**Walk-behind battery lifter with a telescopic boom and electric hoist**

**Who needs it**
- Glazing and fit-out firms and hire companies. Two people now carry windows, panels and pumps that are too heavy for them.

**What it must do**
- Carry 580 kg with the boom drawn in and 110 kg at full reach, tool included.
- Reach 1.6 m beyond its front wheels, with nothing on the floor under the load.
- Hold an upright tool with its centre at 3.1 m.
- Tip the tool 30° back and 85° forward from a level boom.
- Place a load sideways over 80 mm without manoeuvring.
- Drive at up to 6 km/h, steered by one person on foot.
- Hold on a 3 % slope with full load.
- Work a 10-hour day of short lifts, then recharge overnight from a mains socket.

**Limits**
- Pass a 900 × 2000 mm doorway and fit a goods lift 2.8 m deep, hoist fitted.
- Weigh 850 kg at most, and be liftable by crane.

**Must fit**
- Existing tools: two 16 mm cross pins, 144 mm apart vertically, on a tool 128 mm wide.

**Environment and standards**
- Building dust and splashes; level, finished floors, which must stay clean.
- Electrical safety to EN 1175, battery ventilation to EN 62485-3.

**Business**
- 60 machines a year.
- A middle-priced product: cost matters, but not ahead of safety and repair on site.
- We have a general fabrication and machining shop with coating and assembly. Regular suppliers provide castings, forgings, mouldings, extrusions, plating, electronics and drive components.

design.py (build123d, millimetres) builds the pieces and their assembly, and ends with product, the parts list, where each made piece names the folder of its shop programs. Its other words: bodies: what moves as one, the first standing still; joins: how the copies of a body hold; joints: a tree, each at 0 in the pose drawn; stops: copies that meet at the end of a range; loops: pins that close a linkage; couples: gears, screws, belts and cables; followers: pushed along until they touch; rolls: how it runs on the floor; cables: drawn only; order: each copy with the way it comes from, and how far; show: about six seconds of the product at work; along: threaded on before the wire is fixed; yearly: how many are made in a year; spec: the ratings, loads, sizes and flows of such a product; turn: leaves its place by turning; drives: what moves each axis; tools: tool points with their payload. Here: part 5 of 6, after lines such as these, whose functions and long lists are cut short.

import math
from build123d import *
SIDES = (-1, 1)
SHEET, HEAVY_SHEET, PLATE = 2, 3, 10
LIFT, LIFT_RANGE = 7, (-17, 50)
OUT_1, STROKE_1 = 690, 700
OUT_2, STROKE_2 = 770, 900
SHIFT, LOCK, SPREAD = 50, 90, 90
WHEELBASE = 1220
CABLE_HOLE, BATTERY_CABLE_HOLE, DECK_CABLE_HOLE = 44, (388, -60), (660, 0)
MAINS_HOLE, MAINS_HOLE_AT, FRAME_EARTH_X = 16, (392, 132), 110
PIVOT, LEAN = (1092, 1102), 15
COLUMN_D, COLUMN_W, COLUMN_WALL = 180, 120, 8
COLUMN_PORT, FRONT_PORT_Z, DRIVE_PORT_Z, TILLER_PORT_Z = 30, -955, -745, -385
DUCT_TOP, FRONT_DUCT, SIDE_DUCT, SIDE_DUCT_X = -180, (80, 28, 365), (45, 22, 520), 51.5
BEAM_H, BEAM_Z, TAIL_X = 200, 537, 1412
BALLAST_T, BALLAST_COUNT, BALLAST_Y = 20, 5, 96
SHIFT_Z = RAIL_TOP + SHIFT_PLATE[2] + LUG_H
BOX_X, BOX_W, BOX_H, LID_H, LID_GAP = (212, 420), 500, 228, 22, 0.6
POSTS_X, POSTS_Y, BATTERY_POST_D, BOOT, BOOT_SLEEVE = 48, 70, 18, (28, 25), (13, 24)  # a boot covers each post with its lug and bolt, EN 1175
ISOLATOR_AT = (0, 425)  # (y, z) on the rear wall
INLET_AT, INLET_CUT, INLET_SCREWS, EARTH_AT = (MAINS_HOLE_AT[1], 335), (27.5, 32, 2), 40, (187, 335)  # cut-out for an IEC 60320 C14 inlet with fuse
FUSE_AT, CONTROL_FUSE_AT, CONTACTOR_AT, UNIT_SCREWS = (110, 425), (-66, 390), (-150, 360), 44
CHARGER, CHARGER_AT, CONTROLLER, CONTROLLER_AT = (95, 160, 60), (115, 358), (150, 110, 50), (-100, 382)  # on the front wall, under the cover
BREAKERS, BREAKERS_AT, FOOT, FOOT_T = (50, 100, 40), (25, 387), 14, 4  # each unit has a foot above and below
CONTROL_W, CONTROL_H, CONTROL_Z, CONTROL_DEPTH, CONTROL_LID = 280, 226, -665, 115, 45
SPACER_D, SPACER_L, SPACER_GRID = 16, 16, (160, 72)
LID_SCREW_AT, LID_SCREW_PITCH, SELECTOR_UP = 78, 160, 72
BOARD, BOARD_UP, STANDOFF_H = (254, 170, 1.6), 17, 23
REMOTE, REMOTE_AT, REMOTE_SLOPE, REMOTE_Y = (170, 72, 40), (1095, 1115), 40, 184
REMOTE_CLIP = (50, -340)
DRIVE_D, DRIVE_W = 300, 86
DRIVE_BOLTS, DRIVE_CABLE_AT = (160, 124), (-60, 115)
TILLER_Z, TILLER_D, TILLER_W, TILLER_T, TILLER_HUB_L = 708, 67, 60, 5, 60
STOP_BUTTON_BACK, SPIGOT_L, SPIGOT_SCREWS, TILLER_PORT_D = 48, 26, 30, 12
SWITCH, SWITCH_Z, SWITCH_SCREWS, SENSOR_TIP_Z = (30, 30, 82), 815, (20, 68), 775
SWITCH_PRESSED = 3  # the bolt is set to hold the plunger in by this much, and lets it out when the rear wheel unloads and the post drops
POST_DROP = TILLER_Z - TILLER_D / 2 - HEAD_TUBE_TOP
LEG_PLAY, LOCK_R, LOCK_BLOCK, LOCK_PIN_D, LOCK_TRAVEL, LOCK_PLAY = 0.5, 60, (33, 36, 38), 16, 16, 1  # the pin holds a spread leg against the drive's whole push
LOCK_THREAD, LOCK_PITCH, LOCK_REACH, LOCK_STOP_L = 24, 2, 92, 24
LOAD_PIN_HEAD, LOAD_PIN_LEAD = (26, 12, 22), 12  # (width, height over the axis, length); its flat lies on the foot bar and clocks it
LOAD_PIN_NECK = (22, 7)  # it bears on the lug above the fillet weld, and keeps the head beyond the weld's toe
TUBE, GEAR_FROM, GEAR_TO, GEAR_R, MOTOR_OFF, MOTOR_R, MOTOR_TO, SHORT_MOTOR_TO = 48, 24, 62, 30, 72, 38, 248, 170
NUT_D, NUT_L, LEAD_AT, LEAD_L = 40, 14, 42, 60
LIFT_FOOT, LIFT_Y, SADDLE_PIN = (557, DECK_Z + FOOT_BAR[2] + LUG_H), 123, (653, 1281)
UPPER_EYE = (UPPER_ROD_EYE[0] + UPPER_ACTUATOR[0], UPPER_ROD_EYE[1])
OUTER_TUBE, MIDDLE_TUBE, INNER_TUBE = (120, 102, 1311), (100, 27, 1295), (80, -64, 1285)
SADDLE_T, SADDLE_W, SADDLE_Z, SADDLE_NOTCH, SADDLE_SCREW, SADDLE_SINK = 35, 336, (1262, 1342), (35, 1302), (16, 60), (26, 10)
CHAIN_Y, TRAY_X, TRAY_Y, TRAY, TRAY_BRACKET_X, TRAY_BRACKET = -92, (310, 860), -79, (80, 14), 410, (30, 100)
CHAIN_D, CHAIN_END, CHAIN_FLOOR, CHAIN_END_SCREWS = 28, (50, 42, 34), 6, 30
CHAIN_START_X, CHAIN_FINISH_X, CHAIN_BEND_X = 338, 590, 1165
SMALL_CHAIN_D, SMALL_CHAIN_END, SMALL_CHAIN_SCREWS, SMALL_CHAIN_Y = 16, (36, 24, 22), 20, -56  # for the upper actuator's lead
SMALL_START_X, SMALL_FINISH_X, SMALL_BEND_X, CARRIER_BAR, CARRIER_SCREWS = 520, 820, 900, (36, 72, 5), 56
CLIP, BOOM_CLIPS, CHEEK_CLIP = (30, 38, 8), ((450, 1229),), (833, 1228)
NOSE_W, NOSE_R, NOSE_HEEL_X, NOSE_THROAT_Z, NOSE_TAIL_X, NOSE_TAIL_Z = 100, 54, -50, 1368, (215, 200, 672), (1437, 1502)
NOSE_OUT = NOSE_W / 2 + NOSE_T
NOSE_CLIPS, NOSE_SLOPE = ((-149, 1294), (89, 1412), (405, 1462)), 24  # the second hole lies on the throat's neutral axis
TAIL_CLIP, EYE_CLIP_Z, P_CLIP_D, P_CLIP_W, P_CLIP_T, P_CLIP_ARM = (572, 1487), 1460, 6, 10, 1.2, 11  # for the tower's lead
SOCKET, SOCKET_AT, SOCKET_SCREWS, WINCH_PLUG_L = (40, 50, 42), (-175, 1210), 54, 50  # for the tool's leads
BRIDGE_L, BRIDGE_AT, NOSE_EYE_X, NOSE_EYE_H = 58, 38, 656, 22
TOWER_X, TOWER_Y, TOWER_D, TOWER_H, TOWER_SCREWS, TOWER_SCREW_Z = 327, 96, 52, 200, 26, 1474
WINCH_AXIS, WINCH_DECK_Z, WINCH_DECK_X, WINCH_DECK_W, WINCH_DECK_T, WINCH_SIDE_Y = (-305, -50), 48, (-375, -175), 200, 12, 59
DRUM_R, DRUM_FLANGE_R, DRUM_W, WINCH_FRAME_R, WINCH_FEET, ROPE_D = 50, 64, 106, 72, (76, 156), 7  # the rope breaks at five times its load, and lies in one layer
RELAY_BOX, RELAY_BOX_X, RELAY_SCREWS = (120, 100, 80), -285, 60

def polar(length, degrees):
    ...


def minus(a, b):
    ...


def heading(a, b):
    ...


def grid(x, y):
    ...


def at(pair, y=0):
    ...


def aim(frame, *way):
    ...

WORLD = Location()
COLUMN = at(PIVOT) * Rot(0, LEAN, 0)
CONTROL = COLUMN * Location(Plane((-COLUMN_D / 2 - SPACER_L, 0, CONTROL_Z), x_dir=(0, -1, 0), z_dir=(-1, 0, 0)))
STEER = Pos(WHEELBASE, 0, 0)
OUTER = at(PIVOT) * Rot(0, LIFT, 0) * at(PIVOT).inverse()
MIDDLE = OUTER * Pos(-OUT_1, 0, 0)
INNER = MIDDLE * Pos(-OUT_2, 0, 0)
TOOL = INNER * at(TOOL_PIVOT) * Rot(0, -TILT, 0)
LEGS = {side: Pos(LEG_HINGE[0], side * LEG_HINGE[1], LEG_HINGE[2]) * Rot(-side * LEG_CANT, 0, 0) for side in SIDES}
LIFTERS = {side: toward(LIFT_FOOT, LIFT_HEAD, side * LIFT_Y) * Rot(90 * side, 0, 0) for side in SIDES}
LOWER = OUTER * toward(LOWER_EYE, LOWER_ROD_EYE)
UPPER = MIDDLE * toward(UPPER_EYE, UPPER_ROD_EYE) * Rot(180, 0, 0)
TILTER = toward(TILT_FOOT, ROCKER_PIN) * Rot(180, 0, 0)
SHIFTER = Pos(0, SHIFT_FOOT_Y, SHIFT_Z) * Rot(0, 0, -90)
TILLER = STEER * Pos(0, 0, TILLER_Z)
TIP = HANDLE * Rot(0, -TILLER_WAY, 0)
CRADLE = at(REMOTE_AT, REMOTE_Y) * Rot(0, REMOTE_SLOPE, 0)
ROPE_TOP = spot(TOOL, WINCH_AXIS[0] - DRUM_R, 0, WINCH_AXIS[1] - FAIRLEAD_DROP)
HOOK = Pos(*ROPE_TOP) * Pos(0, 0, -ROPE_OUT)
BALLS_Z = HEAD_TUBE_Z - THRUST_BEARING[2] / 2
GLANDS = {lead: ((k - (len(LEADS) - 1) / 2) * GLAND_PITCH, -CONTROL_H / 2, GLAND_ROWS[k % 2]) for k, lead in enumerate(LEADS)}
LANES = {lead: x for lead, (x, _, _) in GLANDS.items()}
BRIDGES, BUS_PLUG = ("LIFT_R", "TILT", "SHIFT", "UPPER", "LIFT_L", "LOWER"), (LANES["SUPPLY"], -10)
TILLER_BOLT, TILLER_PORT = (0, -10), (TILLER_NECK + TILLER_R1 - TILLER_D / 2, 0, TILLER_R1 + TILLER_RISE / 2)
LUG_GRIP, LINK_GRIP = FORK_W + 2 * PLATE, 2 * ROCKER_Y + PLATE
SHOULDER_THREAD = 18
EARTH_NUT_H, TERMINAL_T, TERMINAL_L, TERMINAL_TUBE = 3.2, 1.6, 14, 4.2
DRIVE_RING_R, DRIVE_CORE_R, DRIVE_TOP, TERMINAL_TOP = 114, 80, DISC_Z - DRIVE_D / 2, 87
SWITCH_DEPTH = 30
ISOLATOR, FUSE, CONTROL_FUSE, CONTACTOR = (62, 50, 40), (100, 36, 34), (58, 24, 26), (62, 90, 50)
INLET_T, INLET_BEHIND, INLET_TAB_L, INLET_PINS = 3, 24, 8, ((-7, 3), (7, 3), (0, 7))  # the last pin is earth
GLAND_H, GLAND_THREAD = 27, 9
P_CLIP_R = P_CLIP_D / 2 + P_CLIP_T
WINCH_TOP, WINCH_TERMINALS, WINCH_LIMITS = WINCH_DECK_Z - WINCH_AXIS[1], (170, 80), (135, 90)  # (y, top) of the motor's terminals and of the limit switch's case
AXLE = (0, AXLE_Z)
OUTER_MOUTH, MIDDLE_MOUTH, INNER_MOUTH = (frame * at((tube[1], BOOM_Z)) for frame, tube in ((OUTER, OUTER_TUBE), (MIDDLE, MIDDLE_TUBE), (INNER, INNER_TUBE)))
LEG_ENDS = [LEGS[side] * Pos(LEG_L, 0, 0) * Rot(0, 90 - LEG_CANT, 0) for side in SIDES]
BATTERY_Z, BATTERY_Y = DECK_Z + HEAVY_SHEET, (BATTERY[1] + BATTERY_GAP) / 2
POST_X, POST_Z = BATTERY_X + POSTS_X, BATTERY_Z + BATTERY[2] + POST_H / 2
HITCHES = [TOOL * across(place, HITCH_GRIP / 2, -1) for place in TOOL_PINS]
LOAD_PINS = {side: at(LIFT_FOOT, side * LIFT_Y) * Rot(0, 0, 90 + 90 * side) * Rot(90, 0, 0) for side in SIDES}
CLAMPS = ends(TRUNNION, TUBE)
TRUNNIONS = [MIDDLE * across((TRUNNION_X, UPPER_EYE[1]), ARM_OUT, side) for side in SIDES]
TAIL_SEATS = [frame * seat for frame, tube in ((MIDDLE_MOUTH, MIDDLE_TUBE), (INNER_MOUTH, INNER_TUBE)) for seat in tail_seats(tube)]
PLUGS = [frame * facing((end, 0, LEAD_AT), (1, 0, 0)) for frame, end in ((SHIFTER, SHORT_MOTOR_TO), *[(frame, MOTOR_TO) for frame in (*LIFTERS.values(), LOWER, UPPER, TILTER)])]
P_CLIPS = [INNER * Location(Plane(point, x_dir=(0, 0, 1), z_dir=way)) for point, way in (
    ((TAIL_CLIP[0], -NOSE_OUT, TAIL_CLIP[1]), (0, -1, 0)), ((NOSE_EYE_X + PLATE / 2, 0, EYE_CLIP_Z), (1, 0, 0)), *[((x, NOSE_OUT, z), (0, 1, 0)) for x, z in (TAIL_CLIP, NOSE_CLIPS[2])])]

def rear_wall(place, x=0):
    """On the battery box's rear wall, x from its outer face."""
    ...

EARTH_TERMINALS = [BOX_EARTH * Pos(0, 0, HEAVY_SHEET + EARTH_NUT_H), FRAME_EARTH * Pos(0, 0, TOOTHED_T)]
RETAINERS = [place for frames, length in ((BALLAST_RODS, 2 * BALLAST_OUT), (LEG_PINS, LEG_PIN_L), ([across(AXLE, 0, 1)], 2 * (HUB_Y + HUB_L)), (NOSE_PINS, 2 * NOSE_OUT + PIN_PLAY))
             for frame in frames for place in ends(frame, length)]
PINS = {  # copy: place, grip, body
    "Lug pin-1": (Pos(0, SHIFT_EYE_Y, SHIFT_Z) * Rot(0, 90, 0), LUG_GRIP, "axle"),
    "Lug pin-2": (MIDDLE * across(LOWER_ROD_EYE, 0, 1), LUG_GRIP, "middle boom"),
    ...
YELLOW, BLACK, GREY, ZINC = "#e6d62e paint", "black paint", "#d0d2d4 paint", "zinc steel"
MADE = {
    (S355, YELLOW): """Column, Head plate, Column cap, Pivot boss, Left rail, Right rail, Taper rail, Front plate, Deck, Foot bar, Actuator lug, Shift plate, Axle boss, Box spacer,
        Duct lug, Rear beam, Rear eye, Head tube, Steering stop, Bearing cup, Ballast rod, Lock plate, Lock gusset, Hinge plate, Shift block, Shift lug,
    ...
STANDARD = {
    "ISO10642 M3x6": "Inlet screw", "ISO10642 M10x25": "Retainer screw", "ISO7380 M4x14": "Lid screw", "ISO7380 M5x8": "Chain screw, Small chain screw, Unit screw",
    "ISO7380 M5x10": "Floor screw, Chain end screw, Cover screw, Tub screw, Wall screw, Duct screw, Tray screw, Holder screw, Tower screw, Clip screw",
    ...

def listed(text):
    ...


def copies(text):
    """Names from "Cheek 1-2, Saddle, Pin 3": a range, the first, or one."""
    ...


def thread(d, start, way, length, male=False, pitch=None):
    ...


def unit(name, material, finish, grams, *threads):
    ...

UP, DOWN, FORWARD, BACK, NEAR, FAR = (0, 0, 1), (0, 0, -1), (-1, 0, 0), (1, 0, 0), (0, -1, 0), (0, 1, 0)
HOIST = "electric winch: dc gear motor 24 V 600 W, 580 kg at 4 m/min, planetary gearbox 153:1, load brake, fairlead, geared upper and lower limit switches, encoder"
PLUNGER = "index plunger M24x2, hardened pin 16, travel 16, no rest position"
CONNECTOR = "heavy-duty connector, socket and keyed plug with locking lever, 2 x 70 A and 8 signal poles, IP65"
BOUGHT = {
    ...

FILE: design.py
    "Energy chain end": unit("energy chain end bracket with strain relief and captive nuts", "PA6-GF30 and steel", "black plastic", 45, *[thread(5, (s * CHAIN_END_SCREWS / 2, 0, 0), UP, CHAIN_FLOOR) for s in SIDES]),
    "Small chain end": unit("small energy chain end bracket with strain relief and captive nuts", "PA6-GF30 and steel", "black plastic", 15,
                            *[thread(5, (s * SMALL_CHAIN_SCREWS / 2, 0, 0), UP, CHAIN_FLOOR) for s in SIDES]),
    "Winch socket": unit(CONNECTOR, "PA6-GF30 and copper", "black plastic", 140), "Winch plug": unit(CONNECTOR, "PA6-GF30 and copper", "black plastic", 120),
    "Cable holder": unit("screw-on cable tie holder 30 x 38", "PA6", "black plastic", 8),
    "Lead clip": unit("nylon P-clip 6 mm, 10 wide, M5, black", "PA6", "black plastic", 0.65),
    "Circlip": {**unit("shaft circlip DIN 471 16 x 1, groove 15.2 x 1.1", "spring steel", "blackened spring steel", 0.8), "flexible": True},
    "Hitch pin": unit("hitch pin 16 x 150 with cross hole", "alloy steel", ZINC, 275),
    "Pull ring": unit("split ring 38 x 2.4", "spring steel", ZINC, 4),
    "Spring cotter": unit("spring cotter clip DIN 11024, 3 mm", "spring steel", ZINC, 6),
    "Index plunger body": unit(PLUNGER, "zinc steel", ZINC, 95, thread(LOCK_THREAD, (0, 0, 0), DOWN, LOCK_BLOCK[0], True, LOCK_PITCH)),
    "Index plunger pin": unit(PLUNGER, "steel pin, blackened, with a pa6 knob", "black", 115),
    "Roller screw": unit("shoulder screw 16 x 40, M12, ISO 7379, 12.9", "alloy steel", "blackened steel", 108, thread(12, (0, 0, 0), DOWN, SHOULDER_THREAD, True)),
    "Saddle screw": unit("shoulder screw 16 x 60, M12, ISO 7379, 12.9", "alloy steel", "blackened steel", 140, thread(12, (0, 0, 0), DOWN, SHOULDER_THREAD, True)),
    "Winch motor": unit(HOIST, "aluminium, steel and copper", BLACK, 13000, *[thread(10, (x, y, WINCH_TOP), DOWN, 20) for x, y in grid(*WINCH_FEET)]),
    "Winch drum": unit(HOIST, "steel", "#55585e paint", 2200),
    "Winch contactor": unit("reversing contactor 24 V 100 A in its box", "PA6-GF30 and copper, with brass inserts", "black plastic", 900, *[thread(8, (s * RELAY_SCREWS / 2, 0, 0), UP, 14) for s in SIDES]),
    "Hook": unit("swivel load hook 1 t with safety catch and weight", "forged steel", ZINC, 650),
    "Round sling": {**unit("polyester round sling 1 t, EN 1492-2", "fabric", "#5a2d8c fabric", 250), "prop": True},
}


def joined(how, first, others):
    return [[copies(first)[0], other, how] for other in copies(others)]


def paired(how, some, others):
    return [[a, b, how] for a, b in zip(copies(some), copies(others), strict=True)]


def hinge(name, on, moves, place, axis, span=None, **more):
    return {"name": name, "type": "hinge", "on": on, "moves": moves, "at": list(place), "axis": list(axis), **({"range": list(span)} if span else {}), **more}


def slide(name, on, moves, frame, axis, span, **more):
    return {"name": name, "type": "slide", "on": on, "moves": moves, "at": list(frame.position), "axis": aim(frame, *axis), "range": list(span), **more}


def put(text, way=None, frame=WORLD, travel=None, **more):
    travel = travel or (45 if "screw" in text else 250)
    return {"put": [text] if text[0] == "@" else copies(text), **({"from": aim(frame, *way), "travel": travel} if way else {}), **more}


def group(name, *steps):
    return {"group": name, "steps": list(steps)}


def both(*texts, frame=WORLD, **more):
    """The near copies from the near side, then the far ones from theirs."""
    return [put(text, way, frame, **more) for text, way in zip(texts, (NEAR, FAR))]


def led(text, frame, *moves):
    return put(text, path=[aim(frame, *move) for move in moves])


def pinned(name):
    """A pin, then its two circlips."""
    place, first = PINS[name][0], 2 * list(PINS).index(name) + 1
    return [put(name.replace("-", " "), UP, place), put(f"Circlip {first}", DOWN, place, 10), put(f"Circlip {first + 1}", UP, place, 10)]


def retained(*numbers):
    return [put(f"{name} {k}", UP, RETAINERS[k - 1]) for k in numbers for name in ("Retainer", "Retainer screw")]


def collar(name):
    return [*both(f"{name} collar side 1", f"{name} collar side 2"), put(f"{name} collar plate 1", DOWN, OUTER), put(f"{name} collar plate 2", UP, OUTER)]


def padded(k):
    """The four pads of a mouth slide into their notches, each with its shim, and are pinned from outside; keepers shut the flat ones in."""
    near, far = 2 * k + 1, 2 * k + 2
    return [*[put(f"{kind} {name} {n}", path=[aim(OUTER, -130, 0, 0), aim(OUTER, *way)]) for kind, ways in (("Flat", ((0, 0, -200), (0, 0, 200))), ("Side", ((0, -200, 0), (0, 200, 0))))
              for n, way in zip((near, far), ways) for name in ("wear pad", "shim")],
            *[put(f"{kind} pad screw {2 * n - 1}-{2 * n}", way, OUTER) for kind, ways in (("Flat", (DOWN, UP)), ("Side", (NEAR, FAR))) for n, way in zip((near, far), ways)],
            put(f"Pad keeper {near}-{far}", FORWARD, OUTER, 30), put(f"Pad keeper screw {2 * near - 1}-{2 * far}", FORWARD, OUTER)]


def tail_pads(*numbers):
    return [put(f"Tail {name} {k}", UP, TAIL_SEATS[k - 1]) for k in numbers for name in ("shim", "wear pad")]


def plugged(k):
    return put(f"Actuator plug {k}", UP, PLUGS[k - 1], 20)


def stabiliser(k, side):
    leg, end = LEGS[side], LEG_ENDS[k - 1]
    return [group(f"stabiliser {k}", put(f"Stabiliser block {k}"), put(f"Stabiliser tube {k}", BACK, leg), put(f"Stabiliser end {k}", UP, end), put(f"Lock block {k}", UP, leg),
                  put(f"Stabiliser bush {2 * k - 1}", DOWN, leg), put(f"Stabiliser bush {2 * k}", UP, leg), put(f"Roller {k}", UP, end), put(f"Roller screw {k}", UP, end)),
            put(f"@stabiliser {k}", (0, side, 0), leg), put(f"Stabiliser pin {k}", UP, leg), *retained(2 * k + 3, 2 * k + 4),
            put(f"Index plunger body {k}, Index plunger pin {k}", BACK, leg, 50)]


def wheel(k, side):
    out, inward = (0, side, 0), (0, -side, 0)
    return [group(f"hub {k}", put(f"Hub {k}"), put(f"Wheel bearing inner ring {2 * k - 1}, Wheel bearing outer ring {2 * k - 1}", inward), put(f"Bearing spacer {k}", out),
                  put(f"Wheel bearing inner ring {2 * k}, Wheel bearing outer ring {2 * k}", out)),
            put(f"@hub {k}", out), *retained(8 + k), put(f"Rim {k}, Tyre {k}", out), put(f"Wheel bolt {4 * k - 3}-{4 * k}", out)]


def whole(kind, k=1):
    return f"{kind} actuator motor {k}, {kind} actuator tube {k}, {kind} actuator rod {k}"


# Screws in tapped metal, and the index plungers, get medium thread lock; the lid knobs and the screws of the control box's lid and board go in dry.
ORDER = [
    # the frame is welded, bored and coated
    put("Column"), put("Head plate 1-2", UP, COLUMN), put("Pivot boss", NEAR), put("Column cap", UP, COLUMN),  # the boss is welded on the plates' inner faces, before the cap goes on
    put("Ballast rod 1", NEAR, travel=300), put("Box spacer 1-4, Duct lug 1-2", FORWARD, COLUMN), put("Duct lug 3-4", NEAR),
    put("Rear beam", BACK), put("Head tube", DOWN, travel=300), put("Steering stop", DOWN), put("Bearing cup", DOWN), put("Ballast rod 2", NEAR, travel=300), put("Rear eye", BACK),
    *both("Taper rail 1", "Taper rail 2"), put("Left rail, Right rail", FORWARD), put("Front plate", FORWARD), *both("Axle boss 1", "Axle boss 2"),
    put("Deck", UP), put("Foot bar, Shift plate", UP), put("Actuator lug 1-6", UP), *both("Lock plate 1, Hinge plate 1", "Lock plate 2, Hinge plate 2"),
    *both("Lock gusset 1-2", "Lock gusset 3-4"),
    *both("Pivot bush 1, Axle bush 1", "Pivot bush 2, Axle bush 2"), put("Steering bush 1", DOWN), put("Steering bush 2, Deck grommet", UP),
    put("Post wiper", UP, travel=40), put("Cup wiper", DOWN, travel=40), put("Grease nipple", FORWARD, travel=30),
    *both("Axle wiper 2, Axle wiper 3", "Axle wiper 1, Axle wiper 4", travel=40),
    put("Column grommet 1", FORWARD, COLUMN, 20), put("Column grommet 2-3", BACK, COLUMN, 20),
    # front axle
    put(whole("Shift"), UP), *pinned("Lug pin-3"), plugged(1),
    group("shift block", put("Shift block"), put("Shift lug 1-2", UP)), put("@shift block", DOWN), *pinned("Lug pin-1"),
    put("Axle", NEAR, travel=650), put("Cross bolt 1", BACK), put("Lock nut 1", FORWARD, travel=30),
    *stabiliser(1, -1), *stabiliser(2, 1), *wheel(1, -1), *wheel(2, 1),
    # drive wheel and tiller
    group("guard", put("Guard bow 1"), put("Guard bow 2", FAR), put("Guard hanger 1-2", FORWARD), put("Guard hanger 3-4", BACK)),
    group("drive", put("Drive plate"), put("Steering post, Steering peg, Drive grommet", UP), put("Drive motor, Drive wheel, Drive tyre", DOWN), put("Drive screw 1-4", UP),
          put("@guard", DOWN), put("Guard screw 1-4", UP), put("Thrust ring", UP, travel=450), put("Thrust bearing shaft washer, Thrust bearing balls, Thrust bearing housing washer", UP, travel=450)),
    put("@drive", DOWN, travel=450),
    group("tiller", put("Tiller hub"), put("Tiller side 1", NEAR), put("Tiller top, Tiller bottom", FAR), put("Tiller side 2", FAR), put("Tiller grommet", FORWARD, travel=20),
          put("Emergency stop body, Emergency stop button", UP, TIP, 40), put("Panel nut 2", path=[aim(TIP, 0, 0, -SWITCH_DEPTH), aim(TIP, 80, 0, 0)]),
          put("Tiller head, Throttle wing 1-2, Belly button", BACK, TIP), *both("Tiller screw 1-2", "Tiller screw 3-4")),
    put("@tiller", UP, travel=80), put("Cross bolt 2", NEAR), put("Lock nut 2", FAR),
    group("sensor bolt", put("Sensor bolt"), put("Sensor nut", DOWN)), put("@sensor bolt", UP),
    group("sensor", put("Sensor shelf"), put("Sensor upright", UP), put("Sensor gusset", NEAR), put("Sensor foot", FORWARD), put("Overload switch, Overload switch plunger", UP), put("Switch screw 1-2", BACK)),
    put("@sensor", UP, COLUMN), led("Sensor screw 1", COLUMN, (20, 0, 0), (0, -150, 0)), led("Sensor screw 2", COLUMN, (20, 0, 0), (0, 150, 0)),
    # ducts and ballast
    put("Front duct", FORWARD, COLUMN), put("Duct screw 1-2", NEAR), put("Side duct", NEAR), put("Duct screw 3-4", FORWARD, COLUMN),
    *[step for k in range(1, BALLAST_COUNT + 1) for step in both(f"Ballast plate {k}", f"Ballast plate {k + BALLAST_COUNT}")], *retained(1, 2, 3, 4),
    # control box, battery box, cover and floor
    group("control box", put("Control box"), put("Control box top", FAR, CONTROL), put("Control box bottom", NEAR, CONTROL), put("Control box rim", UP, CONTROL),
          put("Standoff 1-7", DOWN, CONTROL), put("Lid nut 1-2", FORWARD, CONTROL, 20), put("Lid nut 3-4", BACK, CONTROL, 20), put("Cable gland 1-12, Supply gland", NEAR, CONTROL),
          *[led(f"Gland nut {nuts}", CONTROL, (0, 15, 0), (aside, 0, 0), (0, 0, 120)) for nuts, aside in (("1-6", 10), ("7-13", -10))]),
    put("@control box", UP, CONTROL), put("Control box screw 1-4", UP, CONTROL), put("Control board", UP, CONTROL), put("Board screw 1-7", UP, CONTROL), put("Lid gasket", UP, CONTROL),
    group("control lid", put("Control lid"), put("Selector switch", UP, CONTROL), put("Panel nut 1", DOWN, CONTROL)), put("@control lid", UP, CONTROL), *both("Lid screw 3-4", "Lid screw 1-2"),
    group("battery box", put("Battery tub"), put("Battery frame", UP), put("Battery box front", FORWARD), put("Battery box rear", BACK),
          put("Knob nut 1", FAR, travel=20), put("Knob nut 2", NEAR, travel=20), put("Earth stud", BACK)), put("@battery box", UP),
    put("Tub screw 1-2, Battery grommet, Mains grommet", UP, travel=250),
    put("Charging inlet", BACK, travel=60), put("Inlet screw 1-2", BACK, travel=30), *[put(name, FORWARD, travel=30) for name in ("Earth nut", "Earth terminal", "Earth lock nut")],
    put("Inlet cover", path=[(-45, 0, 0), (0, 0, 220)]), put("Isolator switch", path=[(-45, 0, 0), (0, 0, 120)]), put("Control fuse, Main fuse, Main contactor", UP),
    put("Wall screw 1-10", BACK, travel=30), put("Isolator bezel", BACK, travel=60), put("Isolator key", BACK, travel=60),
    put("Battery rod 1-2", UP), put("Battery 1-2", UP), put("Battery clamp", UP), put("Battery nut 1-2", DOWN), put("Battery nut 3-4", UP), put("Terminal boot 1-4", UP, travel=40),
    put("Earth washer", UP), put("Earth terminal 2", UP), put("Earth screw", UP), put("Traction controller, Branch breakers, Charger", UP), led("Unit screw 1-12", WORLD, (-80, 0, 0), (0, 0, 250)),
    group("cover", put("Front cover"), *both("Cover side 1", "Cover side 2"), *both("Mudguard 1", "Mudguard 2"), put("Cover spacer 1", FAR, travel=20), put("Cover spacer 2", NEAR, travel=20)), led("@cover", WORLD, (0, 0, 121), (-10, 0, 0), (0, 0, 330)),
    put("Cover screw 1-2", FORWARD), *both("Cover screw 3", "Cover screw 4", travel=30), put("Floor plate", DOWN), put("Floor screw 1-6", DOWN),
    group("battery lid", put("Battery lid"), put("Load chart plate", UP)), put("@battery lid", UP), *both("Lid knob 1", "Lid knob 2"),
    # the boom, on a bench
    group("inner boom", put("Inner tube"), put("Nose bridge 1", DOWN, OUTER), put("Nose bridge 2", UP, OUTER), put("Nose plate 1", NEAR), put("Nose boss 1-2, Nose eye", FAR),
          group("far nose plate", put("Nose plate 2"), put("Nose boss 3-4", NEAR)), put("@far nose plate", FAR), put("Chain bracket", NEAR), *tail_pads(5, 6, 7, 8)),
    group("middle boom", put("Middle tube"), *collar("Middle"), put("Actuator arm 1-2", UP, OUTER), put("Rod lug 1-2", DOWN, OUTER),
          *tail_pads(1, 2, 3, 4), put("@inner boom", FORWARD, OUTER, 700), *padded(1)),
    group("boom", put("Outer tube"), *collar("Outer"), put("Saddle, Tray bracket, Boom eye", UP, OUTER), put("Strap block", DOWN, OUTER), put("Boom cap", BACK, OUTER),
          group("near cheek", put("Cheek 1"), put("Cheek boss 1", FAR)), group("far cheek", put("Cheek 2"), put("Cheek boss 2", NEAR)), *both("@near cheek", "@far cheek"),
          put("@middle boom", FORWARD, OUTER, 700), *padded(0),
          put(whole("Lower"), DOWN, OUTER), *pinned("Cheek pin-1"), *pinned("Lug pin-2"), put("Actuator strap", DOWN, OUTER), *both("Strap screw 1", "Strap screw 2"),
          group("upper actuator", put(whole("Upper")), *both("Trunnion jaw 1", "Trunnion jaw 2"),
                *[put(text, UP, place) for k, place in enumerate(CLAMPS) for text in (f"Trunnion plate {k + 1}", f"Jaw screw {6 * k + 1}-{6 * k + 6}")],
                group("carrier", put("Chain carrier"), put("Small chain end 2", UP, OUTER), put("Chain end screw 1-2", DOWN, OUTER)),
                put("@carrier", UP, OUTER), put("Carrier bar", DOWN, OUTER), put("Carrier screw 1-2", UP, OUTER, 70)),
          led("@upper actuator", OUTER, (670, 0, 0), (0, 0, 300)), *pinned("Eye pin-1"),
          *[group(f"trunnion {k}", put(f"Trunnion pin {k}"), put(f"Trunnion keeper {k}", UP, place)) for k, place in enumerate(TRUNNIONS, 1)],
          *both("@trunnion 1", "@trunnion 2"), *both("Trunnion screw 1-2", "Trunnion screw 3-4"),
          group("rocker", put("Pivot hub 2"), *both("Rocker 1", "Rocker 2"), *both("Hub bush 3", "Hub bush 4")), put("@rocker", UP, OUTER), put("Nose pin 2", NEAR), *retained(13, 14),
          group("tool bracket", put("Pivot hub 1"), *both("Tool bracket side 1", "Tool bracket side 2"), put("Tool plate", FORWARD), put("Tool ear 1-2", FORWARD), *both("Hub bush 1", "Hub bush 2")),
          put("@tool bracket", FORWARD), put("Nose pin 1", NEAR), *retained(11, 12),
          put(whole("Tilt"), UP, OUTER), *pinned("Eye pin-2"),
          group("link", put("Link spacer"), *both("Curved link 1", "Curved link 2"), *both("Link bush 1-2", "Link bush 3-4")), put("@link", UP), *pinned("Link pin-1"), *pinned("Link pin-2")),
    put("@boom", UP),
    group("pivot pin", put("Pivot pin"), put("Keeper", NEAR)), put("@pivot pin", NEAR), put("Keeper screw", NEAR),
    put(whole("Lift", 1), FORWARD, travel=70), put(whole("Lift", 2), FORWARD, travel=70), *both("Saddle screw 1", "Saddle screw 2"),
    *[step for k, place in enumerate(LOAD_PINS.values(), 1) for step in (put(f"Load pin {k}", path=[aim(place, 0, 0, -60), (0, 0, 5), (90, 0, 0)]), put(f"Circlip {2 * len(PINS) + k}", UP, place, 10))],
    *[plugged(k) for k in range(2, len(PLUGS) + 1)],
    # cable ways, tower and remote
    group("chain tray", put("Chain tray"), put("Energy chain end 1, Small chain end 1", UP, OUTER), put("Chain screw 1-2, Small chain screw 1-2", DOWN, OUTER)),
    put("@chain tray", NEAR), put("Tray screw 1-2", UP, OUTER),
    put("Energy chain end 2", UP, OUTER), put("Chain screw 3-4", DOWN, OUTER), put("Cable holder 1-5", NEAR), put("Holder screw 1-5", NEAR),
    put("Cable holder 6", FAR), put("Holder screw 6", FAR), put("Winch socket, Winch plug", NEAR), put("Socket screw 1-2", NEAR),
    put("Tower bracket", FAR), put("Tower screw 1-2", FAR), put("Signal tower base, Signal tower lamps, Signal tower sounder", UP, OUTER), put("Panel nut 3", DOWN, OUTER),
    *[put(f"{name} {k}", UP, place, 30) for k, place in enumerate(P_CLIPS, 1) for name in ("Lead clip", "Clip screw")],
    group("remote holder", put("Remote arm"), put("Remote cradle", FAR)), put("@remote holder", FAR), put("Remote arm screw 1-2", FAR), put("Remote control", UP, CRADLE),
    # the winch
    group("winch", put("Winch deck"), put("Winch bracket side 1-2", BACK), put("Winch contactor", UP), put("Contactor screw 1-2", DOWN), put("Winch motor, Winch drum", DOWN), put("Winch screw 1-4", UP)),
    put("@winch", FORWARD),
    *[step for k, place in enumerate(HITCHES, 1) for step in (
        group(f"hitch pin {k}", put(f"Hitch pin {k}"), put(f"Pull ring {k}", in_place="threaded")), put(f"@hitch pin {k}", NEAR), put(f"Spring cotter {k}", BACK, place, 30))],
    put("Hook", DOWN), put("Round sling", in_place="threaded"),
]

BODIES = {
    "frame": "Column",

    "axle": "Axle, Shift block, Shift lug 1-2, Cross bolt 1, Lock nut 1, Wheel bearing inner ring 1-4, Bearing spacer 1-2, Retainer 9-10, Retainer screw 9-10",
    "shift case": "Shift actuator motor, Shift actuator tube, Actuator plug 1",
    "shift rod": "Shift actuator rod",
    "lower case": "Lower actuator motor, Lower actuator tube, Actuator plug 4",
    "lower rod": "Lower actuator rod",
    "upper case": """Upper actuator motor, Upper actuator tube, Actuator plug 5, Trunnion jaw 1-2, Trunnion plate 1-2, Jaw screw 1-12,
        Chain carrier, Carrier bar, Carrier screw 1-2, Small chain end 2, Chain end screw 1-2""",
    "upper rod": "Upper actuator rod",
    "left wheel": "Hub 1, Wheel bearing outer ring 1-2, Rim 1, Tyre 1, Wheel bolt 1-4",
    "right wheel": "Hub 2, Wheel bearing outer ring 3-4, Rim 2, Tyre 2, Wheel bolt 5-8",
    "steering": """Steering post, Drive plate, Steering peg, Drive grommet, Thrust ring, Thrust bearing shaft washer, Drive motor, Drive screw 1-4, Guard bow 1-2, Guard hanger 1-4, Guard screw 1-4, Tiller hub, Tiller side 1-2,
        Tiller top, Tiller bottom, Tiller grommet, Tiller head, Throttle wing 1-2, Belly button, Tiller screw 1-4, Emergency stop body, Emergency stop button, Panel nut 2, Sensor bolt, Sensor nut, Cross bolt 2, Lock nut 2""",
    "thrust balls": "Thrust bearing balls",
    "switch plunger": "Overload switch plunger",
    "drive wheel": "Drive wheel, Drive tyre",
    **{f"{hand} {name}": text for k, hand in ((1, "left"), (2, "right")) for name, text in (
        ("stabiliser", f"Stabiliser block {k}, Stabiliser tube {k}, Stabiliser end {k}, Lock block {k}, Stabiliser bush {2 * k - 1}-{2 * k}, Index plunger body {k}, Roller screw {k}"),
        ("plunger", f"Index plunger pin {k}"), ("roller", f"Roller {k}"),
        ("lift case", f"Lift actuator motor {k}, Lift actuator tube {k}, Actuator plug {k + 1}"), ("lift rod", f"Lift actuator rod {k}"))},
    "outer boom": """Outer tube, Outer collar side 1-2, Outer collar plate 1-2, Cheek 1-2, Cheek boss 1-2, Saddle, Saddle screw 1-2, Boom cap, Boom eye, Actuator strap, Strap block, Strap screw 1-2, Tray bracket, Chain tray,
        Tray screw 1-2, Energy chain end 1, Chain screw 1-2, Pivot pin, Keeper, Keeper screw, Small chain end 1, Small chain screw 1-2, Cable holder 1-2, Holder screw 1-2,
        Flat wear pad 1-2, Side wear pad 1-2, Flat shim 1-2, Side shim 1-2, Flat pad screw 1-4, Side pad screw 1-4, Pad keeper 1-2, Pad keeper screw 1-4""",
    "middle boom": """Middle tube, Middle collar side 1-2, Middle collar plate 1-2, Actuator arm 1-2, Rod lug 1-2, Trunnion pin 1-2, Trunnion keeper 1-2, Trunnion screw 1-4,
        Flat wear pad 3-4, Side wear pad 3-4, Flat shim 3-4, Side shim 3-4, Flat pad screw 5-8, Side pad screw 5-8, Pad keeper 3-4, Pad keeper screw 5-8, Tail wear pad 1-4, Tail shim 1-4""",
    "inner boom": """Inner tube, Nose bridge 1-2, Nose plate 1-2, Nose boss 1-4, Nose eye, Chain bracket, Nose pin 1-2, Retainer 11-14, Retainer screw 11-14, Tail wear pad 5-8, Tail shim 5-8,
        Winch socket, Winch plug, Socket screw 1-2, Lead clip 1-4, Clip screw 1-4,
        Tower bracket, Tower screw 1-2, Signal tower base, Signal tower lamps, Signal tower sounder, Panel nut 3, Energy chain end 2, Chain screw 3-4, Cable holder 3-5, Holder screw 3-5""",
    "tool": """Tool plate, Tool bracket side 1-2, Tool ear 1-2, Pivot hub 1, Hub bush 1-2, Hitch pin 1-2, Pull ring 1-2, Spring cotter 1-2,
        Winch bracket side 1-2, Winch deck, Winch motor, Winch screw 1-4, Winch contactor, Contactor screw 1-2""",
    "rocker": "Rocker 1-2, Pivot hub 2, Hub bush 3-4",
    "link": "Curved link 1-2, Link spacer, Link bush 1-4",
    "tilt case": "Tilt actuator motor, Tilt actuator tube, Actuator plug 6",
    "tilt rod": "Tilt actuator rod",
    "drum": "Winch drum",
    "hook": "Hook, Round sling",
}

JOINS = [  # the welds are MAG fillets
    *[join for k in (1, 2) for join in joined("weld", f"Head plate {k}", "Column, Pivot boss, Column cap")],
    *joined("weld", "Column", "Column cap, Ballast rod 1, Box spacer 1-4, Duct lug 1-4, Rear beam, Taper rail 1-2, Deck"),
    *joined("weld", "Rear beam", "Head tube, Ballast rod 2, Rear eye"), *joined("weld", "Steering stop", "Head tube, Bearing cup"),
    *joined("weld", "Left rail", "Taper rail 1, Front plate, Axle boss 1, Deck, Lock plate 1, Hinge plate 1, Lock gusset 1-2"),
    *joined("weld", "Right rail", "Taper rail 2, Front plate, Axle boss 2, Deck, Lock plate 2, Hinge plate 2, Lock gusset 3-4, Shift plate"),
    *joined("weld", "Lock plate 1", "Lock gusset 1-2"), *joined("weld", "Lock plate 2", "Lock gusset 3-4"),
    *joined("weld", "Control box", "Control box top, Control box bottom, Control box rim"), *joined("weld", "Control box rim", "Control box top, Control box bottom"),
    *joined("weld", "Deck", "Foot bar, Taper rail 1-2"), *joined("weld", "Foot bar", "Actuator lug 1-4"), *joined("weld", "Shift plate", "Actuator lug 5-6"),
    *joined("weld", "Shift block", "Shift lug 1-2"),
    *joined("weld", "Front cover", "Cover side 1-2"), *paired("weld", "Cover side 1-2", "Mudguard 1-2"), *paired("weld", "Cover side 1-2", "Cover spacer 1-2"),
    *joined("weld", "Battery tub", "Battery box front, Battery box rear, Battery frame"),
    *joined("weld", "Remote arm", "Remote cradle"), *joined("weld", "Sensor shelf", "Sensor foot, Sensor upright, Sensor gusset"), *joined("weld", "Sensor gusset", "Sensor foot, Sensor upright"),
    *[join for k in (1, 2) for join in joined("weld", f"Stabiliser tube {k}", f"Stabiliser block {k}, Stabiliser end {k}, Lock block {k}")],
    *joined("weld", "Drive plate", "Steering post, Steering peg"),
    *joined("weld", "Guard bow 1", "Guard bow 2, Guard hanger 1, Guard hanger 3"), *joined("weld", "Guard bow 2", "Guard hanger 2, Guard hanger 4"),
    *[join for k in (1, 2) for join in joined("weld", f"Tiller side {k}", "Tiller hub, Tiller top, Tiller bottom")],
    *joined("weld", "Outer tube", "Outer collar side 1-2, Outer collar plate 1-2, Cheek 1-2, Saddle, Boom cap, Boom eye, Strap block, Tray bracket"),
    *paired("weld", "Cheek 1-2", "Cheek boss 1-2"), *joined("weld", "Pivot pin", "Keeper"), *paired("weld", "Trunnion pin 1-2", "Trunnion keeper 1-2"),
    *joined("weld", "Middle tube", "Middle collar side 1-2, Middle collar plate 1-2"), *joined("weld", "Middle collar plate 1", "Rod lug 1-2"), *joined("weld", "Middle collar plate 2", "Actuator arm 1-2"),
    # each collar is butt-welded shut at its four corners, so that the plates under the pads hang in its sides
    *[join for name in ("Outer", "Middle") for k in (1, 2) for join in joined("weld", f"{name} collar plate {k}", f"{name} collar side 1-2")],
    *joined("weld", "Inner tube", "Nose bridge 1-2"), *joined("weld", "Nose plate 1", "Nose bridge 1-2, Nose boss 1-2, Nose eye, Chain bracket"),
    *joined("weld", "Nose plate 2", "Nose bridge 1-2, Nose boss 3-4, Nose eye"),
    *joined("weld", "Pivot hub 1", "Tool bracket side 1-2"), *joined("weld", "Tool plate", "Tool bracket side 1-2, Tool ear 1-2"), *joined("weld", "Pivot hub 2", "Rocker 1-2"),
    *joined("weld", "Link spacer", "Curved link 1-2"), *joined("weld", "Winch deck", "Winch bracket side 1-2"),
    *joined("press", "Pivot boss", "Pivot bush 1-2"), *paired("press", "Axle boss 1-2", "Axle bush 1-2"), *joined("press", "Head tube", "Steering bush 1-2, Post wiper"),
    *joined("press", "Bearing cup", "Cup wiper"), *joined("press", "Battery 1", "Terminal boot 1-2"), *joined("press", "Battery 2", "Terminal boot 3-4"),
    *[join for k in (1, 2) for host, name in (("Stabiliser block", "Stabiliser bush"), ("Pivot hub", "Hub bush"), ("Curved link", "Link bush"), ("Hub", "Wheel bearing outer ring"), ("Axle boss", "Axle wiper"))
      for join in joined("press", f"{host} {k}", f"{name} {2 * k - 1}-{2 * k}")],
    *joined("press", "Middle tube", "Tail wear pad 1-4"), *joined("press", "Inner tube", "Tail wear pad 5-8"),
    *joined("snap", "Deck", "Deck grommet, Battery grommet, Mains grommet"), *joined("snap", "Tiller top", "Tiller grommet"),
    *joined("snap", "Column", "Column grommet 1-3"), *joined("snap", "Drive plate", "Drive grommet"),
    *joined("press", "Control box", "Standoff 1-7"), *joined("press", "Battery tub", "Knob nut 1-2"),
    *joined("press", "Battery box rear", "Earth stud"),  # these three kinds are self-clinching: the sheet flows into a groove under their heads
    *joined("crimp", "Control box", "Lid nut 1-4"), *joined("clamp", "Upper actuator tube", "Chain carrier, Carrier bar"),
    *paired("linked", "Hitch pin 1-2", "Pull ring 1-2"), *paired("snap", "Hitch pin 1-2", "Spring cotter 1-2"),
    *joined("glue", "Battery lid", "Load chart plate"), *joined("glue", "Control box rim", "Lid gasket"), *joined("rests", "Remote control", "Remote cradle"),
    *joined("rests", "Round sling", "Hook"),
]


# ---------------------------------------------------------------- cable routes: corners, each with the body that carries it

def on(body, frame, *points):
    return [(body, (frame * Pos(*point)).position) for point in points]


def fixed(*points):
    return on("frame", WORLD, *points)


def strand(route, aside, out):
    """Beside a route: `aside` along y and `out` square to that at its start, and round each corner without twist."""
    ways = [(b - a).normalized() for (_, a), (_, b) in zip(route, route[1:])]
    off, beside = Vector(FAR) * aside + ways[0].cross(Vector(FAR)).normalized() * out, []
    for (body, point), before, after in zip(route, ways[:1] + ways, ways + ways[-1:]):
        off -= before * off.dot(before)
        off -= before * (off.dot(after) / (1 + before.dot(after)))
        beside.append((body, point + off))
    return beside


def cable(d, *routes, finish="black rubber", radius=65):
    """Straight from corner to corner, with each bend as wide as its legs allow."""
    bodies, points = zip(*[corner for route in routes for corner in route])
    legs = [b - a for a, b in zip(points, points[1:])]
    ways = [leg.normalized() for leg in legs]
    turns = [0, *[math.tan(math.radians(a.get_angle(b)) / 2) for a, b in zip(ways, ways[1:])], 0]
    room = [leg.length / max(a + b, 1e-6) for leg, a, b in zip(legs, turns, turns[1:])]
    through = [(bodies[0], points[0], ways[0])]
    for k in range(1, len(legs)):
        cut = turns[k] * min(radius, room[k - 1], room[k])
        through += [(bodies[k], points[k] - ways[k - 1] * cut, ways[k - 1]), (bodies[k], points[k] + ways[k] * cut, ways[k])]
    through.append((bodies[-1], points[-1], ways[-1]))
    apart = [b for a, b in zip(through, through[1:]) if (a[1] - b[1]).length > 2]
    return {"d": d, "finish": finish, "through": [[body, list(point), list(way)] for body, point, way in through[:1] + apart]}


PLUG_Y, PLUG_Z = BOARD_UP - BOARD[1] / 2, SHEET + STANDOFF_H + BOARD[2] + 6
GAP_X, LOOP_Z, DUCT_OUT = -COLUMN_D / 2 - SPACER_L / 2, -842, DUCT_TOP + 25  # in the column's frame
UNIT_X, UNDER_DECK = BOX_X[1] - 20, 200
CHAIN_LOW, CHAIN_HIGH = SADDLE_Z[1] + SHEET + CHAIN_FLOOR + CHAIN_D / 2, NOSE_TAIL_Z[0] + HEAVY_SHEET + CHAIN_FLOOR + CHAIN_D / 2
SMALL_LOW, SMALL_HIGH = (z + CHAIN_FLOOR + SMALL_CHAIN_D / 2 for z in (SADDLE_Z[1] + SHEET, UPPER_EYE[1] + TUBE / 2 + CARRIER_BAR[2]))
BOOM_RUN_Y, NOSE_RUN_Y = -OUTER_TUBE[0] / 2 - CLIP[2] - CHAIN_D / 2 - 2, -NOSE_OUT - CLIP[2] - CHAIN_D / 2


def from_board(name, down=LOOP_Z - 12):
    """From a plug at the board's edge through its gland, and down."""
    x, y, z = GLANDS[name]
    inside = [(x, PLUG_Y, PLUG_Z), (x, PLUG_Y - 9, PLUG_Z), (x, y + GLAND_THREAD + 6, z)]
    return on("frame", CONTROL, *inside, (x, down - CONTROL_Z, z))


def up_the_duct(y, lane):
    return on("frame", COLUMN, (GAP_X, y, LOOP_Z), (GAP_X, lane, LOOP_Z + 62), (GAP_X, lane, DUCT_OUT))


def to_boom(name, lane):
    return from_board(name, LOOP_Z) + up_the_duct(-LANES[name], lane)


def down_hole(place, x, y, top, bottom):
    return fixed((place[0] + x, place[1] + y, top), (place[0] + x, place[1] + y, bottom))


def up_to(unit_at, size, y, z, x=180):
    """Forward under the deck at height z, and up into the underside of a unit on the battery box's front wall."""
    return fixed((x + 120, y, z), (x, y, z), (x, y, unit_at[1] - size[1] / 2 + FOOT))


def to_controller(y, z, x=180):
    return up_to(CONTROLLER_AT, CONTROLLER, y, z, x)


def lead(body, frame, *beyond, end=MOTOR_TO):
    """The last corners on the way to an actuator's plug, from points beyond it in the actuator's frame."""
    tip = Vector(end + LEAD_L, 0, LEAD_AT)
    return on(body, frame, *[tip + Vector(point) for point in beyond], tip)


def lift_loop(y, *corners):
    """Slack for the whole lift: from the duct's mouth into a loop beside the lower actuator's motor, inboard of the lift actuator."""
    return fixed((LOOP_START[0], y, LOOP_START[1])) + on("outer boom", OUTER, *[(x, y, z) for x, z in corners])


LOOP_START, LOWER_LEAD_Y = (935, 1020), -56
BOOM_LOOP, LOWER_LOOP = ((750, 990), (750, 1105), (850, 1105)), ((795, 985), (795, 1050), (870, 1050))
ALONG_BOOM = lift_loop(BOOM_RUN_Y, *BOOM_LOOP) + on("outer boom", OUTER, (850, BOOM_RUN_Y - 8, CHEEK_CLIP[1]), (700, BOOM_RUN_Y, BOOM_CLIPS[0][1]), (245, BOOM_RUN_Y, BOOM_CLIPS[0][1]))
INTO_CHAIN = on("outer boom", OUTER, (245, CHAIN_Y, CHAIN_LOW))
CHAIN_BEND = on("middle boom", MIDDLE, *[(CHAIN_BEND_X + (CHAIN_HIGH - CHAIN_LOW) / 2, CHAIN_Y, z) for z in (CHAIN_LOW, CHAIN_HIGH)])
OUT_OF_CHAIN = on("inner boom", INNER, (CHAIN_FINISH_X - 60, CHAIN_Y, CHAIN_HIGH))
SMALL_BEND = on("middle boom", MIDDLE, *[(SMALL_BEND_X + (OUT_1 + SMALL_HIGH - SMALL_LOW) / 2, SMALL_CHAIN_Y, z) for z in (SMALL_LOW, SMALL_HIGH)])
ALONG_NOSE = on("inner boom", INNER, (NOSE_CLIPS[2][0], NOSE_RUN_Y, NOSE_CLIPS[2][1]), (232, NOSE_RUN_Y, NOSE_CLIPS[2][1]), (SOCKET_AT[0], NOSE_RUN_Y, 1283),
                (SOCKET_AT[0], NOSE_RUN_Y, SOCKET_AT[1] + SOCKET[1] / 2))
UNDER_NOSE = (on("inner boom", INNER, *[(SOCKET_AT[0], NOSE_RUN_Y, z) for z in (SOCKET_AT[1] - SOCKET[1] / 2 - WINCH_PLUG_L, 1040)])
              + on("tool", TOOL, (-60, -95, -245), (-205, -116, -140), (-205, -116, 112), (RELAY_BOX_X + 20, -90, 112), (RELAY_BOX_X + 20, -RELAY_BOX[1] / 2, 112)))
TO_NOSE = ALONG_BOOM + INTO_CHAIN + CHAIN_BEND + OUT_OF_CHAIN
TO_SOCKET = TO_NOSE + ALONG_NOSE
LEAD_Y, LEAD_Z, TAIL_BOW = NOSE_OUT + P_CLIP_R, TAIL_CLIP[1] + P_CLIP_ARM, NOSE_TAIL_X[2] + 26
ROUND_TAIL = [(TAIL_BOW, LEAD_Y, LEAD_Z), (TAIL_BOW, LEAD_Y - 32, LEAD_Z - 12), (NOSE_EYE_X + PLATE / 2 + P_CLIP_R, 14, EYE_CLIP_Z + P_CLIP_ARM)]
TO_TOWER = on("inner boom", INNER, (505, CHAIN_Y + 8, CHAIN_HIGH), (505, -LEAD_Y, LEAD_Z), *[(x, -y, z) for x, y, z in ROUND_TAIL], *ROUND_TAIL[::-1], (510, LEAD_Y, LEAD_Z),
              *[(NOSE_CLIPS[2][0] + x, LEAD_Y, NOSE_CLIPS[2][1] + P_CLIP_ARM) for x in (45, -22)], *[(x, TOWER_Y, 1450) for x in (TOWER_X + 30, TOWER_X)], (TOWER_X, TOWER_Y, NOSE_TAIL_Z[1] - 16))
TO_DRIVE = (fixed((620, -70, 225)) + on("frame", COLUMN, (-150, 0, FRONT_PORT_Z + 3), (0, 0, FRONT_PORT_Z + 3), (0, 0, DRIVE_PORT_Z), (140, 0, DRIVE_PORT_Z))
            + fixed((1075, -135, 358), (1150, -135, 368), (1125, 10, 385))  # slack for the lock
            + on("steering", STEER, (*DRIVE_CABLE_AT, 380), (*DRIVE_CABLE_AT, DRIVE_D / 2 + TERMINAL_TOP)))
HANDS = {-1: "left", 1: "right"}
RED, GREEN_YELLOW = "red rubber", "#b4c832 rubber"

# Supply rails
#   mains, 110 to 230 V, 3 A: fused inlet in its own housing to the charger, 3 x 1.5 mm2, by a way of its own; earth goes to the battery box's stud, to the charger's case and to the frame
#   battery, 24 V, two 12 V 60 Ah in series, 120 A peak: fuse, key isolator, main contactor, traction controller's studs, 16 mm2
#   charge, 8 A: by a 15 A fuse to the battery's side of the isolator, 2.5 mm2; it returns by the controller's minus stud
#   key feed, 24 V, 4 A: from the contactor's inlet by a 5 A fuse to the controller and the board's logic, 1.5 mm2; so the Hall counts outlast an emergency stop
#   switched 24 V from the studs, by a 40 A breaker each: the board's bridges 30 A (2 x 6 mm2, with CAN, stop loop, key feed and the speed line), winch 35 A (two cores of 10 mm2)
#   5 V and 12 V, 1 A each, from the board's converters: microcontroller, current amplifiers, load pins and Hall encoders; gate drivers
# Loads and signals
#   drive motor, 120 A peak: two cores of 16 mm2 from the traction controller through the column; its brake and encoder have a third lead
#     the controller creeps at 2 km/h unless the board holds its speed line low, which it does only with no load and the boom drawn in and under 10 degrees; a broken line is creep
#   throttle, belly switch and stop button: tiller cable; the stop button and the remote's lie in series with the main contactor's coil, so they cut all drives and apply the brakes
#   two lift, lower, upper, tilt and shift actuators: one bridge each on the board, 4 x 1.3 mm2, a core to each contact; their brakes lift with the motor, their Hall encoders share the lead
#     each bridge has two gate drivers with their own dead time, and is chopped at 16 kHz to start softly and to keep the lift actuators in step
#     its shunt cuts it off at the rated current (13 A, shift 6 A); one axis runs at a time, so the board's 30 A fuse sees 26 A at most
#     a current that ends without a command is an end switch, and sets that axis's count anew
#   winch motor: reversing contactor on its bracket; its supply, coils, encoder and limit signal pass the socket on the nose
#   winch limits and encoder: a lead from the drum's geared switch to the contactor's box. Each limit opens the coil of its own way, so the rope runs only back from it, and tells the board
#     the upper one opens with the hook 55 mm under the fairlead, and the brake stops it within 10 mm; the lower one at the end of the rope's range
#   load pins at the lift actuators' feet: analogue inputs. From them and the counts the board works out the load, and holds it to the chart and the actuators to their rating:
#     past either, it stops winch, lift and telescopes alike, whichever is running, but for lowering the hook and drawing in
#   overload switch: both contacts to the board, which stops if they agree; the hoist's coil returns through the one that is closed while the rear wheel bears
#   remote control, selector switch: inputs of the board; signal tower: four outputs of the board
# Plugs on the board, a kind to each pin-out: supply XT60; actuators Mini-Fit 2 x 4; load pins Micro-Fit 1 x 3, overload switch 2 x 2, remote 2 x 3, winch 2 x 4, tower 2 x 5;
#   selector Nano-Fit 2 x 2, the supply lead's signal cores 2 x 3
CABLES = [
    # battery box
    cable(8, fixed(*[(POST_X, side * (BATTERY_Y - POSTS_Y - 9), POST_Z) for side in SIDES])),
    cable(8, fixed((POST_X + 9, BATTERY_Y + POSTS_Y, POST_Z), (UNIT_X, BATTERY_Y + POSTS_Y, POST_Z), (UNIT_X, FUSE_AT[0] + FUSE[0] / 2, FUSE_AT[1])), finish=RED),
    cable(8, fixed((UNIT_X, FUSE_AT[0] - FUSE[0] / 2, FUSE_AT[1]), (UNIT_X, ISOLATOR[0] / 2, ISOLATOR_AT[1])), finish=RED),
    cable(8, fixed((UNIT_X, -ISOLATOR[0] / 2, 438), (UNIT_X, CONTACTOR_AT[0], 438), (UNIT_X, CONTACTOR_AT[0], CONTACTOR_AT[1] + CONTACTOR[1] / 2)), finish=RED),
    cable(8, fixed(*[(UNIT_X - 4, CONTACTOR_AT[0], z) for z in (CONTACTOR_AT[1] - CONTACTOR[1] / 2, 288)]), down_hole(BATTERY_CABLE_HOLE, 8, 0, 288, 180), to_controller(-60, 180), finish=RED),
    cable(8, fixed((POST_X + 9, -BATTERY_Y - POSTS_Y, POST_Z), (388, -BATTERY_Y - POSTS_Y, POST_Z), (378, -215, 410), (378, -215, 300)), down_hole(BATTERY_CABLE_HOLE, -10, -1, 300, 205), to_controller(-75, 205)),
    cable(4, fixed(*[(UNIT_X, y, CONTROL_FUSE_AT[1]) for y in (CONTACTOR_AT[0] + CONTACTOR[0] / 2, CONTROL_FUSE_AT[0] - CONTROL_FUSE[0] / 2)]), finish=RED),
    cable(3, down_hole(BATTERY_CABLE_HOLE, 9, -11, CONTROL_FUSE_AT[1] - CONTROL_FUSE[1] / 2, 170), to_controller(-97, 170), finish=RED),
    cable(5, fixed((UNIT_X - 12, CONTACTOR_AT[0] + CONTACTOR[0] / 2, 340)), down_hole(BATTERY_CABLE_HOLE, 0, -10, 340, 192), to_controller(-88, 192)),
    # mains, earth and charger
    cable(3, on("frame", rear_wall(INLET_AT), *[(x, INLET_PINS[2][1], -INLET_BEHIND - INLET_TAB_L - z) for x, z in ((0, 0), (0, 12), (20, 12))]),
          on("frame", EARTH_TERMINALS[0], *[(TERMINAL_L + x, 0, TERMINAL_TUBE / 2) for x in (21, 0)]), finish=GREEN_YELLOW),
    cable(7, down_hole(MAINS_HOLE_AT, 0, 0, INLET_AT[1], 170), up_to(CHARGER_AT, CHARGER, MAINS_HOLE_AT[1], 170)),
    cable(3, on("frame", EARTH_TERMINALS[1], *[(TERMINAL_L + x, 0, TERMINAL_TUBE / 2) for x in (0, 50)]), up_to(CHARGER_AT, CHARGER, 110, 255, 166)[1:], finish=GREEN_YELLOW),
    cable(6, fixed((168, CHARGER_AT[0] - CHARGER[0] / 2, 315)), to_controller(-45, 315, 168)[1:]),
    cable(4, fixed(*[(UNIT_X, FUSE_AT[0] - 30, z) for z in (FUSE_AT[1] - FUSE[1] / 2, 375)]), down_hole(BATTERY_CABLE_HOLE, 0, 10, 290, 218), up_to(CHARGER_AT, CHARGER, 85, 218), finish=RED),
    # from the traction controller to the breakers, the board, the drive motor and the tiller
    *[cable(d, fixed(*[(190, y, BREAKERS_AT[1] + z) for y in (CONTROLLER_AT[0] + CONTROLLER[0] / 2, BREAKERS_AT[0] - BREAKERS[0] / 2)]), finish=finish)
      for d, z, finish in ((8, 18, RED), (8, 0, "black rubber"), (6, -18, "black rubber"))],
    cable(12, from_board("SUPPLY"), down_hole(DECK_CABLE_HOLE, 0, 10, 305, 180), up_to(BREAKERS_AT, BREAKERS, 12, 180, 190)),
    cable(6, on("frame", CONTROL, *[(BUS_PLUG[0], y, PLUG_Z + z) for y, z in ((PLUG_Y + 4, 2), (PLUG_Y + 4, 34), (BOARD_UP + BUS_PLUG[1], 34), (BOARD_UP + BUS_PLUG[1], 3))])),  # its signal cores
    *[cable(d, to_controller(y, 225)[::-1], fixed((450, y, 225)), strand(TO_DRIVE, aside, out), radius=45) for d, y, aside, out in ((8, -136, -6, 0), (8, -124, 0, -5), (7, -112, 6, 0))],
    cable(8, to_controller(-40, 150, 195)[::-1], fixed((640, -40, 150)),
          on("frame", COLUMN, (-150, 0, FRONT_PORT_Z - 7), (30, 0, FRONT_PORT_Z - 7), (30, -30, DRIVE_PORT_Z), (30, 0, TILLER_PORT_Z), (135, 0, TILLER_PORT_Z)),
          fixed((WHEELBASE - 20, -85, 655)), on("steering", TILLER, (70, -60, -20), (62, 0, TILLER_PORT[2]), (TILLER_PORT[0] + 40, 0, TILLER_PORT[2]), (TILLER_PORT[0] + 58, 0, 205)),
          on("steering", TIP, (-120, 0, -18), (-SPIGOT_L, 0, -14))),
    cable(3, on("steering", TIP, (-SPIGOT_L, 12, -8), (-STOP_BUTTON_BACK - 16, 12, -16), (-STOP_BUTTON_BACK - 4, 0, TILLER_D / 2 - SWITCH_DEPTH))),
    # from the board to the chassis and the column
    cable(4, on("frame", CONTROL, (0, SELECTOR_UP, CONTROL_DEPTH - SWITCH_DEPTH), (0, SELECTOR_UP, PLUG_Z))),
    *[cable(8, from_board(name), fixed((620, side * 24, 298), (480, side * 24, 298)), lead(f"{HANDS[side]} lift case", LIFTERS[side], (50, side * 66, 16), (50, 0, 0)))
      for name, side in (("LIFT_L", -1), ("LIFT_R", 1))],
    *[cable(6, from_board(name), fixed(*[(LIFT_FOOT[0] + x, side * y, LIFT_FOOT[1]) for x, y in ((45, 34), (0, 34), (0, LIFT_Y - LUG_GRIP / 2 - LOAD_PIN_NECK[1] - LOAD_PIN_HEAD[2] - LOAD_PIN_LEAD))]))
      for name, side in (("PIN_L", -1), ("PIN_R", 1))],
    cable(8, from_board("SHIFT"), down_hole(DECK_CABLE_HOLE, -10, -8, 305, UNDER_DECK), fixed((110, -20, UNDER_DECK), (110, -86, SHIFT_Z + LEAD_AT)),
          lead("shift case", SHIFTER, (34, 0, 0), end=SHORT_MOTOR_TO)),
    cable(6, from_board("OVERLOAD"), on("frame", COLUMN, (SIDE_DUCT_X + 4, -COLUMN_W / 2 - 10, LOOP_Z - 12), (SIDE_DUCT_X + 4, -COLUMN_W / 2 - 10, DUCT_OUT + 15)),
          fixed((WHEELBASE - 40, -COLUMN_W / 2 - 10, 975), (WHEELBASE, 0, 965), (WHEELBASE, 0, SWITCH_Z + SWITCH[2] + 8))),
    # the remote's lead is tied to the column, and beyond that is a coiled one that pulls out to 3 m
    cable(6, from_board("REMOTE"), on("frame", COLUMN, *[(REMOTE_CLIP[0], COLUMN_W / 2 + CLIP[2] + 3, z) for z in (LOOP_Z - 12, REMOTE_CLIP[1] + 70)]),
          on("frame", CRADLE, (REMOTE[0] / 2 + 110, 0, SHEET + REMOTE[2] / 2), (REMOTE[0] / 2 + 36, 0, SHEET + REMOTE[2] / 2))),
    # from the board to the boom
    cable(8, to_boom("LOWER", -23.5), lift_loop(LOWER_LEAD_Y, *LOWER_LOOP), lead("lower case", LOWER, (-254, LOWER_LEAD_Y, 0), (35, LOWER_LEAD_Y, 0), (35, 0, 0))),
    cable(8, to_boom("UPPER", -15), strand(ALONG_BOOM, 7, -3), on("outer boom", OUTER, (245, SMALL_CHAIN_Y - 2, SMALL_LOW), (SMALL_START_X - 60, SMALL_CHAIN_Y, SMALL_LOW)), SMALL_BEND,
          on("upper case", MIDDLE, (SMALL_FINISH_X - 50, SMALL_CHAIN_Y, SMALL_HIGH)), lead("upper case", UPPER, (100, 0, 0))),
    cable(8, to_boom("TILT", -6.5), strand(TO_NOSE, 0, -8), on("inner boom", INNER, (440, -80, 1520)), lead("tilt case", TILTER, (40, 66, 0), (40, 0, 0))),
    cable(6, to_boom("TOWER", 18), strand(TO_NOSE, 8, -3)[:-1], TO_TOWER),  # clipped round the nose's tail, well above the trunnion that passes under it
    cable(6, to_boom("WINCH", 24.5), strand(TO_SOCKET, 5, 5)),
    *[cable(7, up_to(BREAKERS_AT, BREAKERS, 38 + 4 * side, 162, 190)[::-1], down_hole(DECK_CABLE_HOLE, 9, 4 * side - 6, 162, 300),
            on("frame", COLUMN, (GAP_X, 6.5 + 4 * side, LOOP_Z - 35), (GAP_X, 6.5 + 4 * side, DUCT_OUT)), strand(TO_SOCKET, 2.5 * side - 5, 3 + 3 * side)) for side in SIDES],
    cable(CHAIN_D, on("outer boom", OUTER, (CHAIN_START_X + CHAIN_END[0] / 2, CHAIN_Y, CHAIN_LOW)), CHAIN_BEND,
          on("inner boom", INNER, (CHAIN_FINISH_X + CHAIN_END[0] / 2, CHAIN_Y, CHAIN_HIGH)), finish="black plastic"),
    cable(SMALL_CHAIN_D, on("outer boom", OUTER, (SMALL_START_X + SMALL_CHAIN_END[0] / 2, SMALL_CHAIN_Y, SMALL_LOW)), SMALL_BEND,
          on("upper case", MIDDLE, (SMALL_FINISH_X + SMALL_CHAIN_END[0] / 2, SMALL_CHAIN_Y, SMALL_HIGH)), finish="black plastic"),
    # the winch
    *[cable(d, strand(UNDER_NOSE, aside, out)) for d, aside, out in ((6, 0, -4), (7, -4, 2), (7, 4, 2))],
    *[cable(7, on("tool", TOOL, *[(WINCH_AXIS[0] + 5 * side, y, z) for y, z in ((-RELAY_BOX[1] / 2, 104), (-WINCH_TERMINALS[0], 104), (-WINCH_TERMINALS[0], WINCH_AXIS[1] + WINCH_TERMINALS[1]))]))
      for side in SIDES],
    cable(6, on("tool", TOOL, *[(WINCH_AXIS[0], y, z) for y, z in ((RELAY_BOX[1] / 2, 104), (WINCH_LIMITS[0], 104), (WINCH_LIMITS[0], WINCH_AXIS[1] + WINCH_LIMITS[1]))])),  # limits and encoder
    cable(ROPE_D, on("tool", TOOL, (WINCH_AXIS[0] - DRUM_R, 0, WINCH_AXIS[1])), on("tool", WORLD, ROPE_TOP), on("hook", HOOK, (0, 0, 0)), finish="zinc steel"),
]

LIFT_ARM = abs((Vector(minus(PIVOT, LIFT_FOOT)).cross(polar(1, heading(LIFT_FOOT, SADDLE_PIN)))).Z)
TILT_ARM = 63  # mm of rod to the radian of tilt at the linkage's weak end, 98 degrees forward; 176 at 0, 124 at 50
TILT_TRAVEL = 317  # mm of rod for the whole range
LOAD_CHART = {0: 580, 200: 430, 400: 330, 700: 240, 1100: 170, STROKE_1 + STROKE_2: 110}
WINCH_KG, ROPE_SPEED = max(LOAD_CHART.values()), 4000 / 60
MM_A_DEGREE = math.radians(DRUM_R)
product = {
    "name": "SL 580 Industry mobile lifting manipulator, two-stage telescopic boom, with winch",
    "yearly": 60,
    "pieces": {
        **{name: {"folder": name.lower().replace(" ", "_"), "material": material, "finish": finish} for (material, finish), text in MADE.items() for name in listed(text)},
        **{name: {"bought": size} for size, text in STANDARD.items() for name in listed(text)},
        **BOUGHT,
    },
    "bodies": {body: copies(text) + [name for k, (pin, (_, _, on)) in enumerate(PINS.items()) if on == body for name in (pin, f"Circlip-{2 * k + 1}", f"Circlip-{2 * k + 2}")]
               for body, text in BODIES.items()},
    "joins": JOINS,
    "joints": [
        slide("side shift", "frame", "axle", at(AXLE), FAR, (-SHIFT, SHIFT)),
        # the post drops in its bushes when the load lifts the frame off the thrust bearing, and lets the overload switch out
        {**hinge("steering", "frame", "steering", (WHEELBASE, 0, BEAM_Z), UP, holds_by="hand"), "type": "turn-slide", "range": {"slide": [-POST_DROP, 0], "turn": [-LOCK, LOCK]}},
        slide("switch plunger", "frame", "switch plunger", STEER * Pos(0, 0, SWITCH_Z), UP, (-SWITCH_PRESSED, 0)),
        hinge("thrust balls", "steering", "thrust balls", (WHEELBASE, 0, BALLS_Z), UP),
        hinge("travel", "steering", "drive wheel", (WHEELBASE, 0, DRIVE_D / 2), FAR),
        hinge("lift", "frame", "outer boom", at(PIVOT).position, FAR, [end - LIFT for end in LIFT_RANGE]),
        slide("telescope 1", "outer boom", "middle boom", OUTER_MOUTH, FORWARD, (-OUT_1, STROKE_1 - OUT_1)),
